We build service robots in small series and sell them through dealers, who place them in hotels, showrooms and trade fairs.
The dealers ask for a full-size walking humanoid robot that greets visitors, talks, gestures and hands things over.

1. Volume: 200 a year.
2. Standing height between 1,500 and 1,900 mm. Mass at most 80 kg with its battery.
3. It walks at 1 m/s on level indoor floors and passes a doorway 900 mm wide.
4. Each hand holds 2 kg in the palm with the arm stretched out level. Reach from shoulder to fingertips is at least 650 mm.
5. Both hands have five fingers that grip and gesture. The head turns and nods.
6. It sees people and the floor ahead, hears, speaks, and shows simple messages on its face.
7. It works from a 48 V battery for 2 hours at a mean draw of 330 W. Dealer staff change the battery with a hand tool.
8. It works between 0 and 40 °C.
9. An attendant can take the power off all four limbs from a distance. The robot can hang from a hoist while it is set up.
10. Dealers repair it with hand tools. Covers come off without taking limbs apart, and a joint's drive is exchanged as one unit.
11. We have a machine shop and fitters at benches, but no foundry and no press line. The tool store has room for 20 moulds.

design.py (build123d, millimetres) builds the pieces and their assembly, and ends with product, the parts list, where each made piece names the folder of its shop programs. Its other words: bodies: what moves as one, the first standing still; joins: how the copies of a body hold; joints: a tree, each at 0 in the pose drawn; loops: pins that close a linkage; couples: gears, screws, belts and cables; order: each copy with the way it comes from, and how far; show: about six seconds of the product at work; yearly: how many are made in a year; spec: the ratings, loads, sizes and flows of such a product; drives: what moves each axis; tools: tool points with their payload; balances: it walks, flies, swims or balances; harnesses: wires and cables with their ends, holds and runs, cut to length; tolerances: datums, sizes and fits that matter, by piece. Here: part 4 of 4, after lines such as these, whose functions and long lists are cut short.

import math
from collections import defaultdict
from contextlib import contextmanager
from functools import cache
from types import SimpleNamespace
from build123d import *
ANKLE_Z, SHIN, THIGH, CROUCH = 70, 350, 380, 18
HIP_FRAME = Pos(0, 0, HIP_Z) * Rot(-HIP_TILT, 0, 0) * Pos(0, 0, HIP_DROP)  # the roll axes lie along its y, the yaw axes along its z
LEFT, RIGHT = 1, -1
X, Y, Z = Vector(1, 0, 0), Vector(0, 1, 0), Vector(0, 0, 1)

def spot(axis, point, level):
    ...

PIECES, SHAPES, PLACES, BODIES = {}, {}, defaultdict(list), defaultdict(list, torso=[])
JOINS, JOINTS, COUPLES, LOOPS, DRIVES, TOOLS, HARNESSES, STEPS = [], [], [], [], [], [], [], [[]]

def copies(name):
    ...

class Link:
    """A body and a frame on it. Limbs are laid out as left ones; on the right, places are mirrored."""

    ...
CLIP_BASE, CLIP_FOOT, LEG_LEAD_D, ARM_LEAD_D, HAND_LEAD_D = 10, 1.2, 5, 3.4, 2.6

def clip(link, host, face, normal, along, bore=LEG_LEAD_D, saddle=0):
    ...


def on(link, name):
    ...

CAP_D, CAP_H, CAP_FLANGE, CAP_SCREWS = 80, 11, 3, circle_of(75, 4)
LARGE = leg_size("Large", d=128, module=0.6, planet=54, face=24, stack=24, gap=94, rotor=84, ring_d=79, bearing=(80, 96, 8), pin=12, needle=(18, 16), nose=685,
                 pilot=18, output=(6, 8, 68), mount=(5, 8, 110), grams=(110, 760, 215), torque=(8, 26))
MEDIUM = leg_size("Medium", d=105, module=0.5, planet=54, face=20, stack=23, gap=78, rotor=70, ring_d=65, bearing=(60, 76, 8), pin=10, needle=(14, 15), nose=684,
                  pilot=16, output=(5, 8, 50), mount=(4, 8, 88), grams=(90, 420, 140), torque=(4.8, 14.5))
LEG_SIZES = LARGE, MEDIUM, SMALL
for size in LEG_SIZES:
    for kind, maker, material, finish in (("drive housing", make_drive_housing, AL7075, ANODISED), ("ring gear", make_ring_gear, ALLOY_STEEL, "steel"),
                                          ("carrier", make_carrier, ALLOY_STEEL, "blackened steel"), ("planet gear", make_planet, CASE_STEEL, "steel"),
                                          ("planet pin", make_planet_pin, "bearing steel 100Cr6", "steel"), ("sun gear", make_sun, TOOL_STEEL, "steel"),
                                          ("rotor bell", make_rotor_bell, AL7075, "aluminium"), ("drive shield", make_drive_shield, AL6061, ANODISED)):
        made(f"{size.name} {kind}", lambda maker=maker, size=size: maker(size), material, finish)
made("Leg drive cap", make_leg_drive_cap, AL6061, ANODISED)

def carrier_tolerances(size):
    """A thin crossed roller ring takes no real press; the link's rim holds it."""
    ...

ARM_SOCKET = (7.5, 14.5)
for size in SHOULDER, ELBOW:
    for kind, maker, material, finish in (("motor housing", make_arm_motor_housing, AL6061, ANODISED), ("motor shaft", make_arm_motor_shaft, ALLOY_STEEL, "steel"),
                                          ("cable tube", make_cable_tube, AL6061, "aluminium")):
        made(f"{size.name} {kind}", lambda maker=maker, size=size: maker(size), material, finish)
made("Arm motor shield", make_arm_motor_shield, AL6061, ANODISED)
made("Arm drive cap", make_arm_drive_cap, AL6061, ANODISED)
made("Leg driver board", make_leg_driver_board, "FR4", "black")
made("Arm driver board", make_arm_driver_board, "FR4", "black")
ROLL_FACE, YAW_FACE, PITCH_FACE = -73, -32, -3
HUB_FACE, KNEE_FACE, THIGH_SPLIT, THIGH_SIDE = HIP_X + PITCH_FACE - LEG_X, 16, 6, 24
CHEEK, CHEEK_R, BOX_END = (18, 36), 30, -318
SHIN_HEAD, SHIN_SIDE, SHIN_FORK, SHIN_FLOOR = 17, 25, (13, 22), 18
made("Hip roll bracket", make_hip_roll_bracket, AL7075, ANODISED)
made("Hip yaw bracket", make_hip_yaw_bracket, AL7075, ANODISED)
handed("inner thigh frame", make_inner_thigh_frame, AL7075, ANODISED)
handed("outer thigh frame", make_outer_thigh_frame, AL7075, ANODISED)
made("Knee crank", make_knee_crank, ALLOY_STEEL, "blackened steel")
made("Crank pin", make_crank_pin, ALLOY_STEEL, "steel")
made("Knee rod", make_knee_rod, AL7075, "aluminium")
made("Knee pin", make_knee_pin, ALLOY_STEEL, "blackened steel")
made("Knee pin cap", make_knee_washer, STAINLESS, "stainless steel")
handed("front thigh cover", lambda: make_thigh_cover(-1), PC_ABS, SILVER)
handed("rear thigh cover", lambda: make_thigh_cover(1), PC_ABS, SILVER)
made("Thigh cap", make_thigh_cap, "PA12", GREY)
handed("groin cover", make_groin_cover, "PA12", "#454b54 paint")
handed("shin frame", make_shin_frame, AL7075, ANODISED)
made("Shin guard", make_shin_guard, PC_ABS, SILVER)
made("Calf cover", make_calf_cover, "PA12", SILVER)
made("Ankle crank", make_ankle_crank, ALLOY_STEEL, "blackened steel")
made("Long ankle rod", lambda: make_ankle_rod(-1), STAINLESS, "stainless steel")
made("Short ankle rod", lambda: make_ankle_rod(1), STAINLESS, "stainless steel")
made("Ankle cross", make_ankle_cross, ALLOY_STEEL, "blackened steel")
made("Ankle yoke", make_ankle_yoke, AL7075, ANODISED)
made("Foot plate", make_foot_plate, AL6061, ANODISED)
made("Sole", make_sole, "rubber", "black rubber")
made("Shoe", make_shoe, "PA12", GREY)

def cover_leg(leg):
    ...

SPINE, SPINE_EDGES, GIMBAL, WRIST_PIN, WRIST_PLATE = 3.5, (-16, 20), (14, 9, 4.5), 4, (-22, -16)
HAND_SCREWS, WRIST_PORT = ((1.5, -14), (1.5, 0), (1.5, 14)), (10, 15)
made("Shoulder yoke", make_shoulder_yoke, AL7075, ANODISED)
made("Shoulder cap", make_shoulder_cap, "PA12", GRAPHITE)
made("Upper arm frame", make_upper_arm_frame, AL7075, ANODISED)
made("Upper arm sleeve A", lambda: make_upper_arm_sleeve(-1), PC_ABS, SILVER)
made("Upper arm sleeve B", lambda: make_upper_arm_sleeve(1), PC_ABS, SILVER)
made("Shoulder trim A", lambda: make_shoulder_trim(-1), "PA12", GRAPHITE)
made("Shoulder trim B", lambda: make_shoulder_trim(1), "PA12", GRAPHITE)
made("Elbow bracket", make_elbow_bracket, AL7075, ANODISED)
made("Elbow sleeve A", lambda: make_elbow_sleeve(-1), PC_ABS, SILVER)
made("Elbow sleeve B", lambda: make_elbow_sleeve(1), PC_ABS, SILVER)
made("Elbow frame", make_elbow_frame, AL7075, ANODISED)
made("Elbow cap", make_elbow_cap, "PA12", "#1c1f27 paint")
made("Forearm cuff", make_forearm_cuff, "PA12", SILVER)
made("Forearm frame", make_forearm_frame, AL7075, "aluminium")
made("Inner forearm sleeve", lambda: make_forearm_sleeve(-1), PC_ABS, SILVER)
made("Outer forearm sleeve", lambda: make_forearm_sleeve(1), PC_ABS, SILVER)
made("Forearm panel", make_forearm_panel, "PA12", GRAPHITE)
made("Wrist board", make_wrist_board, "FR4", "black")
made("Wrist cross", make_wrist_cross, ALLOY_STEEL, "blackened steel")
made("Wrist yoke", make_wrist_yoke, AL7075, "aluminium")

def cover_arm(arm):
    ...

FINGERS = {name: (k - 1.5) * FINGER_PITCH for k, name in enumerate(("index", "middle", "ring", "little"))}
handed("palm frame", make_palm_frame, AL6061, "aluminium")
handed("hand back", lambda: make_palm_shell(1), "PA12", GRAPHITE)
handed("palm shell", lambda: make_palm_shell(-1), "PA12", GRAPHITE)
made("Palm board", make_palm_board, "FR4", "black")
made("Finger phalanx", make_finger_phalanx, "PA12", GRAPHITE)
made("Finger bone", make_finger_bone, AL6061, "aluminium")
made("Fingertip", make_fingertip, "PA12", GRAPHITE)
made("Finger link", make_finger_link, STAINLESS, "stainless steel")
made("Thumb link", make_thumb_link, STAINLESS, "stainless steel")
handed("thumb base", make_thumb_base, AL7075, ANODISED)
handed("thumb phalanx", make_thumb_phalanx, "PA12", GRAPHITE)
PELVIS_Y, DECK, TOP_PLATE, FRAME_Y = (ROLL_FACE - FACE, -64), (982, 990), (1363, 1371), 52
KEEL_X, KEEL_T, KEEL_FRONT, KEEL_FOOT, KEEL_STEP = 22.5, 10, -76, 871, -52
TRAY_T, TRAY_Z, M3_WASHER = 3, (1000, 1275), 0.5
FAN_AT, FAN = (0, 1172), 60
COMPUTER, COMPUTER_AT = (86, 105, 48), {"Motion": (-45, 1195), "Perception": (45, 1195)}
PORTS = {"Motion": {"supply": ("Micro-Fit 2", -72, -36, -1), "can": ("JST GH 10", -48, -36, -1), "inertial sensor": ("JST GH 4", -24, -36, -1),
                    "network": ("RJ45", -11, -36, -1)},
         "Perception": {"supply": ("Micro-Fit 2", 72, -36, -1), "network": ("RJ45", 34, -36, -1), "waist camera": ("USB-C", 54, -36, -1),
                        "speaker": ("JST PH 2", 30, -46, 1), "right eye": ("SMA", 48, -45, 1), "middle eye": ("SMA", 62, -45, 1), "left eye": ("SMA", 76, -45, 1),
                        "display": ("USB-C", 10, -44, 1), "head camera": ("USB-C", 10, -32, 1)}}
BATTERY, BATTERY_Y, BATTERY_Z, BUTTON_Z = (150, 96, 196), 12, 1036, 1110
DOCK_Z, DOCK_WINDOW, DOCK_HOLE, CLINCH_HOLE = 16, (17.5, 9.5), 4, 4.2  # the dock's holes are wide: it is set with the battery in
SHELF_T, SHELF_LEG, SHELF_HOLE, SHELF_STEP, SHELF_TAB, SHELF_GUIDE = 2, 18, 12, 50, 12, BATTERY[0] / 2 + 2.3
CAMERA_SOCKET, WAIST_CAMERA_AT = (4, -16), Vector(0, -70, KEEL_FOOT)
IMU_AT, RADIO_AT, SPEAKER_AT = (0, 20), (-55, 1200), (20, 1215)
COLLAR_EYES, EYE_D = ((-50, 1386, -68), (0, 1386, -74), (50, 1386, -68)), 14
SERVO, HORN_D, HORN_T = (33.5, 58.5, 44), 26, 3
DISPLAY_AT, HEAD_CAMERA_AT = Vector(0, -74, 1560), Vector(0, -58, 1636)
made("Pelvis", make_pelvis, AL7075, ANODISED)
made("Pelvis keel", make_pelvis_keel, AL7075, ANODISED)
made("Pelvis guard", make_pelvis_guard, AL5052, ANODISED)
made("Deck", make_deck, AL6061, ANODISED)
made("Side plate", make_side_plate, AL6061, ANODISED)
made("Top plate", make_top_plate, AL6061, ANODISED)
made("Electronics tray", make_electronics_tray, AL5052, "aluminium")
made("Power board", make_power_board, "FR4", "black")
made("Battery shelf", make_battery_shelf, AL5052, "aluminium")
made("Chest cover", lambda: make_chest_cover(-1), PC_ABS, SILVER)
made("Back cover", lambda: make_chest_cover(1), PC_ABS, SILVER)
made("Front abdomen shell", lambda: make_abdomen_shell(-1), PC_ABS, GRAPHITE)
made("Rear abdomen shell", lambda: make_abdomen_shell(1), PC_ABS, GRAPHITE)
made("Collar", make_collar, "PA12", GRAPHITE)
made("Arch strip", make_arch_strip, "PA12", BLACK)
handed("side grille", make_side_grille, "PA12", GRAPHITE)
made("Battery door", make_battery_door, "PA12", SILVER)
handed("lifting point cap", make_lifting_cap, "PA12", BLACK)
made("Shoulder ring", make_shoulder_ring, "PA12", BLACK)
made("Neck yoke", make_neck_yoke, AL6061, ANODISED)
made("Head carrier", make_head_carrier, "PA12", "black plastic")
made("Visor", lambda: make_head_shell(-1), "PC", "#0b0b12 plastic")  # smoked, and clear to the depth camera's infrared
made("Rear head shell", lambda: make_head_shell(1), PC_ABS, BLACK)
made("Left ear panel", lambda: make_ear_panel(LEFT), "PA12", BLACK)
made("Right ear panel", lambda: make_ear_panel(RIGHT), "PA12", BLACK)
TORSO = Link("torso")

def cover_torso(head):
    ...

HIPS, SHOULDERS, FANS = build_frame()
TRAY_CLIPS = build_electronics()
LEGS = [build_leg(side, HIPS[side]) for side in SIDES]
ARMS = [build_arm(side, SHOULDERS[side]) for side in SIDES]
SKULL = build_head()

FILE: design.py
# ---------------------------------------------------------------- wiring
# 48 V, 15 A: battery -> XT60 dock -> power board. The stop receiver's two contacts lie in series; either cuts the four limb rails there.
# 48 V, 10 A time-lag fuse, each leg: hip roll, hip yaw, hip pitch, knee and two ankle drives in a chain with CAN, each on its own leg driver board.
# 48 V, 3 A fuse, each arm: five drives in a chain with CAN, each on its own arm driver board, then the wrist board.
# 12 V, 5 A, from each wrist board, through a 1.5 A fuse each: two wrist actuators, and the palm board with the hand's six servos.
# 48 V, 3 A fuse, each computer. Motion has the five CAN buses and the inertial sensor; perception has cameras, display and speaker.
# 12 V, 5 A, from the power board: neck servos, and through a 1 A fuse fans and stop receiver. The angle sensors sit on the driver boards.
def bus(volts, power, signal, amps):
    return [(f"+{volts}V", f"AWG{power} red", amps), ("GND", f"AWG{power} black", amps), ("CANH", f"AWG{signal} black", 0.05), ("CANL", f"AWG{signal} grey", 0.05)]


def fused(rail, leads):
    """Leads whose 12 V come through a fuse of their own."""
    return [(f"{rail}_12V>+12V", *leads[0][1:]), *leads[1:]]


LEG_BUS, ARM_BUS, HAND_BUS, NECK_BUS = bus(48, 18, 22, 7), bus(48, 22, 26, 2), bus(12, 26, 28, 0.9), bus(12, 22, 26, 1.5)
# free lengths between the plugs and holds of each lead
LENGTHS = {"hip roll": (80, 110), "hip yaw": (112, 125), "hip pitch": (62, 160, 96), "knee": (92, 180, 150, 110), "ankle": (120, 115, 105, 138, 46),
           "lower ankle": (165, 75), "shoulder pitch": (120, 82, 145), "shoulder roll": (169, 107), "arm yaw": (113,), "elbow": (197, 152),
           "forearm roll": (72,), "wrist": (168,), "wrist actuator": (50,), "hand": (29, 105), "thumb": (92, 54), "battery": (160,), "computer": (155,),
           "fan": (115,), "bus": (205, 60), "stop": (85,), "inertial sensor": (85, 110), "speaker": (110,), "network": (95,), "waist camera": (258, 60),
           "right eye": (205,), "middle eye": (175,), "left eye": (160,), "neck yaw": (105, 74, 200), "neck pitch": (189,),
           "display": (108, 240), "head camera": (112, 325)}


def socket(link, host, by, at, out, row, **more):
    return {"on": on(link, host), "by": by, "at": link.point(at), "out": link.way(out), "row": link.way(row), **more}


def header(board, number, **more):
    return {"board": board, "ref": f"J{number}", **more}

def ports(drive, link, way):
    """A drive's two sockets: first the one that lies further along way."""
    across = Plane(drive.link.place()).x_dir.dot(Vector(link.way(way)))
    return [header(drive.board, k, fitted_in_place=True, keyed="both sockets carry the same bus") for k in ((2, 1) if across > 0 else (1, 2))]


def harness(whose, job, after, leads, first, *way, source="", cover=None):
    """One cable from the end first, by points and holds, to the last end. source is the prefix of its nets on the power board. CAN leads are twisted."""
    holds, run = {}, ["a", LENGTHS[job][0]]
    if isinstance(leads, list) and any("CAN" in net for net, _, _ in leads):
        cover = "twisted"
    for item in way[:-1]:
        if isinstance(item, dict):
            holds[f"h{len(holds) + 1}"] = item
            run += [f"h{len(holds)}", LENGTHS[job][len(holds)]]
        else:
            run.append(list(item))
    HARNESSES.append({"name": f"{whose} {job} lead".strip().capitalize(), "after": after, "ends": {"a": first, "b": way[-1]}, "holds": holds,
                      "runs": [{"via": [*run, "b"], "cover": cover} if cover else [*run, "b"]]})
    if isinstance(leads, dict):
        HARNESSES[-1]["cables"] = [{**leads, "from": "a", "to": "b"}]
    else:
        HARNESSES[-1]["wires"] = [[f"{source}_{net.lstrip('+')}>{net}" if source and net not in ("GND", "+12V") else net, f"a.{k}", f"b.{k}", f"{wire} silicone", amps]
                                  for k, (net, wire, amps) in enumerate(leads, 1)]


def wire_leg(leg, after):
    torso, roll, yaw, thigh, shin, name = leg.torso, leg.roll, leg.yaw, leg.thigh, leg.shin, leg.name.capitalize()
    pelvis = torso * HIP_FRAME
    rolls, yaws, pitches, knees = ports(leg.hip.drive, pelvis, -Z), ports(leg.yaw_drive, roll, -Y), ports(leg.pitch_drive, yaw, -Z), ports(leg.knee_drive, thigh, Y)
    uppers, lowers = ports(leg.ankle_drives[-1], shin, Y), ports(leg.ankle_drives[1], shin, -Y)
    harness(name, "hip roll", after, LEG_BUS, header("Power board-1", 2 + (leg.side < 0), keyed="by length"), torso.point(45, -94, 1038),
            clip(torso, "tray", (45, -FRAME_Y - TRAY_T, 1007), -Y, -Z), torso.point(44, -52, 976), torso.point(52, -18, 948), rolls[0], source=name[0] + "L")
    harness(name, "hip yaw", after, LEG_BUS, rolls[1], pelvis.point(52, -122, 34), clip(pelvis, "pelvis-", (42, sum(PELVIS_Y) / 2, MEDIUM.d / 2), Z, Y),
            pelvis.point(34, -30, 48), roll.point(-68, -8, 28), yaws[0])
    harness(name, "hip pitch", after, LEG_BUS, yaws[1], roll.point(-52, 7, 25), clip(roll, "drive housing", (-MEDIUM.d / 2, 0, -7), -X, -Z, saddle=MEDIUM.d),
            yaw.point(-76, 6, 92), yaw.point(-76, 4, 72), clip(yaw, "drive shield", (PITCH_FACE - LARGE.rear, -22, 45), -X, (0, -0.7, -0.7)), yaw.point(-62, -55, 15),
            yaw.point(-63, -48, -7), pitches[0])
    harness(name, "knee", after, LEG_BUS, pitches[1], yaw.point(-63, -44, 20), yaw.point(-66, -29, 31), yaw.point(-71, -12, 22),
            clip(yaw, "drive cap", (PITCH_FACE - LARGE.rear - CAP_H, 0, 0), -X, (0, 0.4, -0.92)),
            thigh.point(-85, 0, -45), thigh.point(-60, -4, -85), clip(thigh, "inner thigh", (-THIGH_SIDE, -4, -122), -X, -Z), thigh.point(-28, 20, -150),
            thigh.point(0, 42, -145), clip(thigh, "outer thigh", (THIGH_SIDE, 25, -108), X, Z), thigh.point(50, 14, -82), thigh.point(73, 9, -64), knees[0])
    harness(name, "ankle", after, LEG_BUS, knees[1], thigh.point(73, -9, -64), thigh.point(50, -9, -84), clip(thigh, "outer thigh", (THIGH_SIDE, -9, -120), X, -Z),
            clip(thigh, "outer thigh", (THIGH_SIDE, -14, -230), X, -Z), clip(thigh, "outer thigh", (CHEEK[1], -10, -328), X, -Z), thigh.point(43, 0, -THIGH),
            clip(shin, "shin frame", (SHIN_HEAD, 15, -60), X, -Z), uppers[0])
    harness(name, "lower ankle", after, LEG_BUS, uppers[1], shin.point(26, -10, -72), shin.point(0, -6, -66), shin.point(-26, -14, -74),
            clip(shin, "shin frame", (-SHIN_SIDE, -44, -130), -X, -Z), lowers[0])


def over_to_bore(drive, end):
    """The hairpin between one of an arm drive's sockets and its bore."""
    x, y, link = ARM_SOCKET[0] * (1 if end["ref"] == "J2" else -1), ARM_SOCKET[1], drive.link
    return [end, link.point(x / 2, y / 2, drive.rear + 13), link.point(0, 0, drive.rear - 2), link.point(0, 0, 2)]


def wire_arm(arm, after):
    yoke, upper, lower, elbow, forearm, hand, name = arm.yoke, arm.upper, arm.lower, arm.elbow, arm.forearm, arm.hand, arm.name.capitalize()
    torso, palm = Link("torso", side=arm.side), hand.link
    pitches, rolls, yaws = ports(arm.shoulder.drive, TORSO, -Z), ports(arm.roll_drive, upper, -X), ports(arm.yaw_drive, upper, Y)
    elbows, twists = ports(arm.elbow_drive, elbow, -Y), ports(arm.twist_drive, elbow, Y)
    harness(name, "shoulder pitch", after, ARM_BUS, header("Power board-1", 4 + (arm.side < 0), keyed="by length"), torso.point(72, -88, 1100),
            *(clip(torso, "tray", (92, -FRAME_Y - TRAY_T, z), -Y, Z, ARM_LEAD_D) for z in (1170, 1250)), torso.point(55, -54, 1292), torso.point(22, -30, 1312), pitches[0], source=name[0] + "A")
    harness(name, "shoulder roll", arm.yoke_grommet["by"], ARM_BUS, *over_to_bore(arm.shoulder.drive, pitches[1]), yoke.point(-52, -1, 0),
            arm.yoke_grommet, yoke.point(-40, 46, 0), yoke.point(-18, 58, -6), {**rolls[0], "after": f"@{arm.name} upper arm"})
    harness(name, "arm yaw", after, ARM_BUS, rolls[1], upper.point(8, 53, -26), upper.point(11, 39, -50), upper.point(14, 11, -68), yaws[0])
    harness(name, "elbow", f"@{arm.name} elbow", ARM_BUS, *over_to_bore(arm.yaw_drive, yaws[1]), lower.point(5, 0, -24), lower.point(26, 0, -32),
            lower.point(38, 0, -46), arm.elbow_grommet, lower.point(37, 0, -104), *over_to_bore(arm.elbow_drive, elbows[0])[::-1])
    harness(name, "forearm roll", f"@{arm.name} elbow", ARM_BUS, elbows[1], elbow.point(-49, 8, -22), elbow.point(-40, 10, -32), elbow.point(-24, 9, -36), twists[0])
    harness(name, "wrist", f"@{arm.name} elbow", ARM_BUS, *over_to_bore(arm.twist_drive, twists[1]), forearm.point(-1, -4, -145), forearm.point(-14, -11, -149),
            header(arm.board, 1, fitted_in_place=True, after=arm.board))
    for k, (sign, actuator) in enumerate(zip((-1, 1), arm.actuators)):
        harness(f"{name} {('first', 'second')[k]}", "wrist actuator", after, fused("AB"[k], HAND_BUS),
                header(arm.board, 2 + k, keyed="all carry the same bus"), forearm.point(-20, 26 * sign, -209),
                forearm.point(-18, 23 * sign, -195), socket(actuator.link, "case", "lead", (0, 10, -30), Y, Z))
    harness(name, "hand", after, fused("HAND", HAND_BUS), header(arm.board, 4, keyed="all carry the same bus"), forearm.point(-16, 7, -236),
            clip(forearm, "forearm frame", (-6, SPINE, -246), Y, (0.6, 0, -0.8), HAND_LEAD_D), forearm.point(0, 17, -276), palm.point(WRIST_PORT[0], arm.side * WRIST_PORT[1], -19),
            header(hand.board, 1, fitted_in_place=True))
    harness(name, "thumb", after, [("+12V", "AWG30 red", 0.3), ("GND", "AWG30 black", 0.3), ("DATA", "AWG30 grey", 0.01)],
            header(hand.board, 2, fitted_in_place=True), palm.point(11, -10, -84), palm.point(14, -30, -66), palm.point(8, -32, -40),
            {"by": "glue", "on": on(palm, "swing servo"), "at": palm.point(-6, -29.5, -35), "along": palm.way(-X)},
            hand.thumb.point(0, -9, 12), socket(hand.thumb, "servo case", "lead", (0, -9, 6.5), Z, X))


def wire_torso(head, after):
    def power(number):
        return header("Power board-1", number, keyed="by length")

    def port(job, use):
        by, x, y, end = PORTS[job][use]
        return socket(TORSO, f"{job} computer", by, (x, y, COMPUTER_AT[job][1] + end * COMPUTER[1] / 2), Z * end, X, keyed="by length")

    usb, coax = {"kind": "USB robot cable", "d": 3.2, "amps": 0.7}, {"kind": "coax", "d": 1.4, "amps": 0.2}
    harness("", "battery", after, [("GND", "AWG12 black", 15), ("+48V", "AWG12 red", 15)], power(1), (0, -104, 1036), (0, -54, 1021), (0, -30, 1038),
            socket(TORSO, "battery-", "XT60", (0, BATTERY_Y - 2 * SHELF_T - 8, BATTERY_Z + DOCK_Z), -Y, X, drawn="Dock plug-1"))
    for side, job in (RIGHT, "Motion"), (LEFT, "Perception"):
        harness(job, "computer", after, bus(48, 20, 22, 1)[:2], power(6 + (side > 0)), (side * 70, -96, 1118), (side * 92, -54, 1104), (side * 76, -36, 1104),
                port(job, "supply"), source="MOTION" if side < 0 else "VISION")
        harness(job, "fan", after, fused("AUX", bus(12, 26, 26, 0.2)[:2]), power(10 + (side < 0)), (side * 80, -78, 1121), (side * 100, -54, 1122), (side * 106, -28, 1126),
                socket(TORSO, FANS[side], "lead", (side * 107, -20, FAN_AT[1] - FAN / 2), -Z, Y))
    harness("", "bus", after, [(f"{limb}_CAN{line}", f"AWG28 {colour}", 0.05) for limb in ("LL", "RL", "LA", "RA", "N") for line, colour in (("H", "black"), ("L", "grey"))],
            power(8), (-20, -92, 1108), (-75, -90, 1068), (-94, -54, 1075), (-80, -38, 1080), TRAY_CLIPS[0], port("Motion", "can"))
    harness("", "stop", after, [*fused("AUX", bus(12, 26, 26, 0.1)[:2]), ("STOP", "AWG26 yellow", 0.01), ("GND", "AWG26 black", 0.01)], power(9), (-34, -84, 1138), (-53, -65, 1160),
            socket(TORSO, "receiver", "lead", (RADIO_AT[0], -63, RADIO_AT[1] - 22), -Z, X))
    harness("", "inertial sensor", after, [("+5V", "AWG28 red", 0.1), ("GND", "AWG28 black", 0.1), ("A", "AWG28 white", 0.01), ("B", "AWG28 grey", 0.01)],
            port("Motion", "inertial sensor"), TRAY_CLIPS[1], (-6, -14, 1002),
            socket(TORSO, "inertial", "lead", (0, IMU_AT[1] - 13, DECK[1] + 8), -Y, X), cover="twisted")
    harness("", "speaker", after, [("SPK+", "AWG24 red", 1), ("SPK-", "AWG24 black", 1)], port("Perception", "speaker"), (26, -54, 1284), (20, -65, 1262),
            socket(TORSO, "speaker", "lead", (SPEAKER_AT[0], -65, SPEAKER_AT[1] + 15), Z, X), cover="twisted")
    harness("", "network", after, {"kind": "Cat6", "d": 3.8}, port("Motion", "network"), (2, -34, 1092), (22, -34, 1092), port("Perception", "network"))
    harness("", "waist camera", after, usb, port("Perception", "waist camera"), (44, -34, 1050), (6, -30, 986), clip(TORSO, "keel", (KEEL_X - KEEL_T / 2, -2, 892), -X, -Z, ARM_LEAD_D),
            socket(TORSO, "depth camera", "USB-C", WAIST_CAMERA_AT + spot("Y", CAMERA_SOCKET, 12.5), Y, X))
    for k, (eye, (x, z, y)) in enumerate(zip(("right eye", "middle eye", "left eye"), COLLAR_EYES)):
        harness("Collar", eye, after, coax, port("Perception", eye), (48 + 14 * k, -50, 1295), ((x + 50) / 2, -62, 1345), (x, -56, 1370),
                (x, y + 22, z - 5), socket(TORSO, f"collar camera-{k + 1}", "lead", (x, y + 9, z), Y, X))
    harness("", "neck yaw", after, NECK_BUS, power(12), (32, -86, 1142), *(clip(TORSO, "tray", (62, -FRAME_Y - TRAY_T, z), -Y, Z, ARM_LEAD_D) for z in (1190, 1262)),
            (40, -46, 1340), (44, -10, 1367),
            (40, 18, 1384), socket(TORSO, head.turner, "JST EH 4", (SERVO[0] / 2, 20, 1385), X, Y), source="N")
    harness("", "neck pitch", head.turner, NECK_BUS, socket(TORSO, head.turner, "JST EH 4", (0, -14, 1380), -Y, X, fitted_in_place=True), (-4, -34, 1394), (-8, -25, 1423),
            (-8, -27, 1480), (-8, -36, 1512), socket(head.link, head.nodder, "JST EH 4", (-8, -SERVO[0] / 2, 1525), -Y, Z, after="@head"))
    harness("", "display", after, usb, port("Perception", "display"), (6, -56, 1335), clip(TORSO, "top plate", (6, -FRAME_Y, 1366), -Y, Z, ARM_LEAD_D), (1, -25, 1423),
            (2, -28, 1490), (2, -30, 1545), socket(head.link, "display", "USB-C", DISPLAY_AT, Y, X))
    harness("", "head camera", after, usb, port("Perception", "head camera"), (12, -54, 1335), clip(TORSO, "top plate", (17, -FRAME_Y, 1366), -Y, Z, ARM_LEAD_D), (8, -25, 1423),
            (12, -26, 1500), (12, -27, 1556), (4, 6, 1602), socket(head.link, "depth camera", "USB-C", HEAD_CAMERA_AT + spot("Y", CAMERA_SOCKET, 12.5), Y, X))


BARE = STEPS[0][-1]["put"][0]  # the last piece before the outer leads and covers go on
for leg, arm in zip(LEGS, ARMS):
    wire_leg(leg, BARE)
    wire_arm(arm, BARE)
wire_torso(SKULL, BARE)
for leg, arm in zip(LEGS, ARMS):
    cover_leg(leg)
    cover_arm(arm)
cover_torso(SKULL)


def grip(name, angle):
    return {f"{name} {finger} finger": angle for finger in FINGERS}


def stride(name, share):
    moves = {"hip pitch": 38, "knee": 76, "ankle pitch": 14, "hip roll": 12, "hip yaw": 6, "ankle roll": 5}
    return {f"{name} {joint}": share * angle for joint, angle in moves.items()}


SHOW = [
    {"move": {"right shoulder pitch": 28, "right elbow": 45, "right arm yaw": -20, "right wrist yaw": 15, "neck yaw": -20, "neck pitch": 8}, "seconds": 1.2},
    {"move": {"right arm yaw": 15, "right shoulder roll": 8, "right wrist yaw": -15, "right forearm roll": -25, "neck pitch": -5}, "seconds": 0.8},
    {"move": {**stride("left", 1), "right arm yaw": -20, "right wrist pitch": 15, "left shoulder pitch": 35, "left shoulder roll": -7, "left elbow": 40,
              "left arm yaw": 20, "left forearm roll": 30, "neck yaw": 20}, "seconds": 1.2},
    {"move": {**stride("left", 0), **grip("left", 45), "left thumb bend": 12, "left thumb swing": -25, "left wrist pitch": -20, "left wrist yaw": 10}, "seconds": 1},
    {"move": {**stride("right", 1), **grip("right", 35), "right thumb swing": -25, "right thumb bend": 12, "right arm yaw": 0, "neck yaw": 0}, "seconds": 1},
    {"move": {**stride("right", 0), **grip("left", 0), **grip("right", 0), "right shoulder pitch": 0, "right elbow": 0, "left shoulder pitch": 0,
              "left shoulder roll": 0, "left elbow": 0, "neck pitch": 0}, "seconds": 1.2},
]

if __name__ == "__main__":
    assembly = Compound(children=[
        *copies("Pelvis"),  # Pelvis
        *copies("Pelvis keel"),  # Pelvis keel
        *copies("Cap screw M6x20 with thread lock"),  # Cap screw M6x20 with thread lock
        *copies("Pelvis guard"),  # Pelvis guard
        *copies("Cover screw M3x8 with nylon patch"),  # Cover screw M3x8 with nylon patch
        *copies("Deck"),  # Deck
        *copies("Side plate"),  # Side plate
        *copies("Cap screw M4x12 with thread lock"),  # Cap screw M4x12 with thread lock
        *copies("Fan"),  # Fan
        *copies("Cap screw M3x14 with thread lock"),  # Cap screw M3x14 with thread lock
        *copies("Shoulder reducer case"),  # Shoulder reducer case
        *copies("Shoulder flexspline"),  # Shoulder flexspline
        *copies("Shoulder wave generator"),  # Shoulder wave generator
        *copies("Shoulder cable tube"),  # Shoulder cable tube
        *copies("Shoulder motor housing"),  # Shoulder motor housing
        *copies("Shoulder motor stator"),  # Shoulder motor stator
        *copies("Shoulder motor shaft"),  # Shoulder motor shaft
        *copies("Shoulder motor rotor"),  # Shoulder motor rotor
        *copies("Bearing 6802 outer ring"),  # Bearing 6802 outer ring
        *copies("Bearing 6802 inner ring"),  # Bearing 6802 inner ring
        *copies("Encoder ring"),  # Encoder ring
        *copies("Arm motor shield"),  # Arm motor shield
        *copies("Cap screw M2.5x45 with thread lock"),  # Cap screw M2.5x45 with thread lock
        *copies("Arm driver board"),  # Arm driver board
        *copies("Cap screw M2x6 with thread lock"),  # Cap screw M2x6 with thread lock
        *copies("Output encoder ring"),  # Output encoder ring
        *copies("Arm drive cap"),  # Arm drive cap
        *copies("Cover screw M3x12 with nylon patch"),  # Cover screw M3x12 with nylon patch
        *copies("Cap screw M3x10 with thread lock"),  # Cap screw M3x10 with thread lock
        *copies("Top plate"),  # Top plate
        *copies("Cap screw M5x18 with thread lock"),  # Cap screw M5x18 with thread lock
        *copies("Medium drive housing"),  # Medium drive housing
        *copies("Medium carrier"),  # Medium carrier
        *copies("Medium output bearing outer ring"),  # Medium output bearing outer ring
        *copies("Medium output bearing inner ring"),  # Medium output bearing inner ring
        *copies("Bearing 684 outer ring"),  # Bearing 684 outer ring
        *copies("Bearing 684 inner ring"),  # Bearing 684 inner ring
        *copies("Medium ring gear"),  # Medium ring gear
        *copies("Medium planet gear"),  # Medium planet gear
        *copies("Medium needle bearing"),  # Medium needle bearing
        *copies("Medium planet pin"),  # Medium planet pin
        *copies("Medium rotor bell"),  # Medium rotor bell
        *copies("Medium sun gear"),  # Medium sun gear
        *copies("Medium motor rotor"),  # Medium motor rotor
        *copies("Encoder magnet"),  # Encoder magnet
        *copies("Medium motor stator"),  # Medium motor stator
        *copies("Medium drive shield"),  # Medium drive shield
        *copies("Cap screw M2.5x8 with thread lock"),  # Cap screw M2.5x8 with thread lock
        *copies("Leg driver board"),  # Leg driver board
        *copies("Leg drive cap"),  # Leg drive cap
        *copies("Cap screw M4x20 with thread lock"),  # Cap screw M4x20 with thread lock
        *copies("Shoulder ring"),  # Shoulder ring
        *copies("Inertial sensor"),  # Inertial sensor
        *copies("Depth camera"),  # Depth camera
        *copies("Cap screw M3x30 with thread lock"),  # Cap screw M3x30 with thread lock
        *copies("Battery shelf"),  # Battery shelf
        *copies("Clinch nut M3"),  # Clinch nut M3
        *copies("Dock plug"),  # Dock plug
        *copies("Cover screw M3x6 with nylon patch"),  # Cover screw M3x6 with nylon patch
        *copies("Battery"),  # Battery
        *copies("Electronics tray"),  # Electronics tray
        *copies("Edge grommet 26x85"),  # Edge grommet 26x85
        *copies("Edge grommet 32x22"),  # Edge grommet 32x22
        *copies("Cable clip 3.4 mm"),  # Cable clip 3.4 mm
        *copies("Cable clip 2.6 mm"),  # Cable clip 2.6 mm
        *copies("Motion computer"),  # Motion computer
        *copies("Perception computer"),  # Perception computer
        *copies("Stop receiver"),  # Stop receiver
        *copies("Washer M3"),  # Washer M3
        *copies("Speaker"),  # Speaker
        *copies("Board spacer"),  # Board spacer
        *copies("Power board"),  # Power board
        *copies("Hip roll bracket"),  # Hip roll bracket
        *copies("Cap screw M5x20 with thread lock"),  # Cap screw M5x20 with thread lock
        *copies("Cap screw M4x22 with thread lock"),  # Cap screw M4x22 with thread lock
        *copies("Hip yaw bracket"),  # Hip yaw bracket
        *copies("Cap screw M5x22 with thread lock"),  # Cap screw M5x22 with thread lock
        *copies("Large drive housing"),  # Large drive housing
        *copies("Large carrier"),  # Large carrier
        *copies("Large output bearing outer ring"),  # Large output bearing outer ring
        *copies("Large output bearing inner ring"),  # Large output bearing inner ring
        *copies("Bearing 685 outer ring"),  # Bearing 685 outer ring
        *copies("Bearing 685 inner ring"),  # Bearing 685 inner ring
        *copies("Large ring gear"),  # Large ring gear
        *copies("Large planet gear"),  # Large planet gear
        *copies("Large needle bearing"),  # Large needle bearing
        *copies("Large planet pin"),  # Large planet pin
        *copies("Large rotor bell"),  # Large rotor bell
        *copies("Large sun gear"),  # Large sun gear
        *copies("Large motor rotor"),  # Large motor rotor
        *copies("Large motor stator"),  # Large motor stator
        *copies("Large drive shield"),  # Large drive shield
        *copies("Left inner thigh frame"),  # Left inner thigh frame
        *copies("Cap screw M6x16 with thread lock"),  # Cap screw M6x16 with thread lock
        *copies("Bearing 6303 outer ring"),  # Bearing 6303 outer ring
        *copies("Bearing 6303 inner ring"),  # Bearing 6303 inner ring
        *copies("Left outer thigh frame"),  # Left outer thigh frame
        *copies("Pin 4x16"),  # Pin 4x16
        *copies("Knee crank"),  # Knee crank
        *copies("Cap screw M6x12 with thread lock"),  # Cap screw M6x12 with thread lock
        *copies("Knee rod"),  # Knee rod
        *copies("Plain bush 16x18x10"),  # Plain bush 16x18x10
        *copies("Crank pin"),  # Crank pin
        *copies("Left shin frame"),  # Left shin frame
        *copies("Small drive housing"),  # Small drive housing
        *copies("Small carrier"),  # Small carrier
        *copies("Small output bearing outer ring"),  # Small output bearing outer ring
        *copies("Small output bearing inner ring"),  # Small output bearing inner ring
        *copies("Bearing 683 outer ring"),  # Bearing 683 outer ring
        *copies("Bearing 683 inner ring"),  # Bearing 683 inner ring
        *copies("Small ring gear"),  # Small ring gear
        *copies("Small planet gear"),  # Small planet gear
        *copies("Small needle bearing"),  # Small needle bearing
        *copies("Small planet pin"),  # Small planet pin
        *copies("Small rotor bell"),  # Small rotor bell
        *copies("Small sun gear"),  # Small sun gear
        *copies("Small motor rotor"),  # Small motor rotor
        *copies("Small motor stator"),  # Small motor stator
        *copies("Small drive shield"),  # Small drive shield
        *copies("Cap screw M2.5x12 with thread lock"),  # Cap screw M2.5x12 with thread lock
        *copies("Ankle crank"),  # Ankle crank
        *copies("Plain bush 10x12x8"),  # Plain bush 10x12x8
        *copies("Foot plate"),  # Foot plate
        *copies("Shoe"),  # Shoe
        *copies("Tapping screw 2.9x9.5"),  # Tapping screw 2.9x9.5
        *copies("Ankle yoke"),  # Ankle yoke
        *copies("Ankle cross"),  # Ankle cross
        *copies("Pin 10x24"),  # Pin 10x24
        *copies("Sole"),  # Sole
        *copies("Pin 10x45"),  # Pin 10x45
        *copies("Long ankle rod"),  # Long ankle rod
        *copies("Ankle rod end"),  # Ankle rod end
        *copies("Ankle ball stud"),  # Ankle ball stud
        *copies("Short ankle rod"),  # Short ankle rod
        *copies("Pin 16x32"),  # Pin 16x32
        *copies("Knee pin"),  # Knee pin
        *copies("Knee pin cap"),  # Knee pin cap
        *copies("Cover screw M5x12 with nylon patch"),  # Cover screw M5x12 with nylon patch
        *copies("Right inner thigh frame"),  # Right inner thigh frame
        *copies("Right outer thigh frame"),  # Right outer thigh frame
        *copies("Right shin frame"),  # Right shin frame
        *copies("Shoulder yoke"),  # Shoulder yoke
        *copies("Grommet 7.6 mm"),  # Grommet 7.6 mm
        *copies("Cap screw M4x40 with thread lock"),  # Cap screw M4x40 with thread lock
        *copies("Upper arm frame"),  # Upper arm frame
        *copies("Arm reducer case"),  # Arm reducer case
        *copies("Arm flexspline"),  # Arm flexspline
        *copies("Arm wave generator"),  # Arm wave generator
        *copies("Arm cable tube"),  # Arm cable tube
        *copies("Arm motor housing"),  # Arm motor housing
        *copies("Arm motor stator"),  # Arm motor stator
        *copies("Arm motor shaft"),  # Arm motor shaft
        *copies("Arm motor rotor"),  # Arm motor rotor
        *copies("Cap screw M2.5x40 with thread lock"),  # Cap screw M2.5x40 with thread lock
        *copies("Cap screw M3x22 with thread lock"),  # Cap screw M3x22 with thread lock
        *copies("Elbow bracket"),  # Elbow bracket
        *copies("Grommet 5.2 mm"),  # Grommet 5.2 mm
        *copies("Elbow frame"),  # Elbow frame
        *copies("Elbow sleeve A"),  # Elbow sleeve A
        *copies("Elbow sleeve B"),  # Elbow sleeve B
        *copies("Elbow cap"),  # Elbow cap
        *copies("Forearm cuff"),  # Forearm cuff
        *copies("Forearm frame"),  # Forearm frame
        *copies("Sleeve grommet 13 mm"),  # Sleeve grommet 13 mm
        *copies("Cap screw M4x16 with thread lock"),  # Cap screw M4x16 with thread lock
        *copies("Wrist board"),  # Wrist board
        *copies("Wrist cross"),  # Wrist cross
        *copies("Pin 4x18"),  # Pin 4x18
        *copies("Left palm frame"),  # Left palm frame
        *copies("Finger phalanx"),  # Finger phalanx
        *copies("Finger bone"),  # Finger bone
        *copies("Fingertip"),  # Fingertip
        *copies("Pin 2x7"),  # Pin 2x7
        *copies("Finger link"),  # Finger link
        *copies("Pin 2.5x14"),  # Pin 2.5x14
        *copies("Finger servo case"),  # Finger servo case
        *copies("Finger servo ram"),  # Finger servo ram
        *copies("Pin 2x14"),  # Pin 2x14
        *copies("Knuckle axle 2.5"),  # Knuckle axle 2.5
        *copies("Knuckle axle 2"),  # Knuckle axle 2
        *copies("Left swing servo case"),  # Left swing servo case
        *copies("Thumb servo shaft"),  # Thumb servo shaft
        *copies("Palm board"),  # Palm board
        *copies("Left palm shell"),  # Left palm shell
        *copies("Left thumb base"),  # Left thumb base
        *copies("Left thumb phalanx"),  # Left thumb phalanx
        *copies("Thumb servo case"),  # Thumb servo case
        *copies("Pin 2x5"),  # Pin 2x5
        *copies("Thumb link"),  # Thumb link
        *copies("Wrist yoke"),  # Wrist yoke
        *copies("Sleeve grommet 8 mm"),  # Sleeve grommet 8 mm
        *copies("Pin 4x8"),  # Pin 4x8
        *copies("Wrist actuator case"),  # Wrist actuator case
        *copies("Wrist actuator ram"),  # Wrist actuator ram
        *copies("Wrist ball stud"),  # Wrist ball stud
        *copies("Right palm frame"),  # Right palm frame
        *copies("Right swing servo case"),  # Right swing servo case
        *copies("Right palm shell"),  # Right palm shell
        *copies("Right thumb base"),  # Right thumb base
        *copies("Right thumb phalanx"),  # Right thumb phalanx
        *copies("Neck servo case"),  # Neck servo case
        *copies("Neck servo horn"),  # Neck servo horn
        *copies("Collar"),  # Collar
        *copies("Collar camera"),  # Collar camera
        *copies("Neck yoke"),  # Neck yoke
        *copies("Head carrier"),  # Head carrier
        *copies("Cap screw M3x35 with thread lock"),  # Cap screw M3x35 with thread lock
        *copies("Nut M3"),  # Nut M3
        *copies("Face display"),  # Face display
        *copies("Pin 6x12"),  # Pin 6x12
        *copies("Cable clip 5 mm"),  # Cable clip 5 mm
        *copies("Saddle clip 5 mm"),  # Saddle clip 5 mm
        *copies("Thigh cap"),  # Thigh cap
        *copies("Left front thigh cover"),  # Left front thigh cover
        *copies("Left rear thigh cover"),  # Left rear thigh cover
        *copies("Left groin cover"),  # Left groin cover
        *copies("Shin guard"),  # Shin guard
        *copies("Calf cover"),  # Calf cover
        *copies("Left hand back"),  # Left hand back
        *copies("Shoulder cap"),  # Shoulder cap
        *copies("Upper arm sleeve A"),  # Upper arm sleeve A
        *copies("Shoulder trim A"),  # Shoulder trim A
        *copies("Upper arm sleeve B"),  # Upper arm sleeve B
        *copies("Shoulder trim B"),  # Shoulder trim B
        *copies("Inner forearm sleeve"),  # Inner forearm sleeve
        *copies("Outer forearm sleeve"),  # Outer forearm sleeve
        *copies("Forearm panel"),  # Forearm panel
        *copies("Right front thigh cover"),  # Right front thigh cover
        *copies("Right rear thigh cover"),  # Right rear thigh cover
        *copies("Right groin cover"),  # Right groin cover
        *copies("Right hand back"),  # Right hand back
        *copies("Chest cover"),  # Chest cover
        *copies("Back cover"),  # Back cover
        *copies("Front abdomen shell"),  # Front abdomen shell
        *copies("Rear abdomen shell"),  # Rear abdomen shell
        *copies("Arch strip"),  # Arch strip
        *copies("Visor"),  # Visor
        *copies("Rear head shell"),  # Rear head shell
        *copies("Left side grille"),  # Left side grille
        *copies("Left lifting point cap"),  # Left lifting point cap
        *copies("Left ear panel"),  # Left ear panel
        *copies("Right side grille"),  # Right side grille
        *copies("Right lifting point cap"),  # Right lifting point cap
        *copies("Right ear panel"),  # Right ear panel
        *copies("Battery door"),  # Battery door
    ])

product = {
    "name": "Full-size bipedal humanoid robot",
    "yearly": 200,
    "pieces": PIECES,
    "bodies": BODIES,
    "joins": JOINS,
    "joints": JOINTS,
    "loops": LOOPS,
    "couples": COUPLES,
    "drives": DRIVES,
    "tolerances": {f"{size.name} carrier": carrier_tolerances(size) for size in LEG_SIZES},
    "tools": TOOLS,
    "harnesses": HARNESSES,
    "balances": True,
    "order": STEPS[0],
    "show": SHOW,
    "spec": {"size": [None, None, 1690], "grams": 69000, "volts": 48, "watts": 330, "run_hours": 2, "celsius": [0, 40]},
}
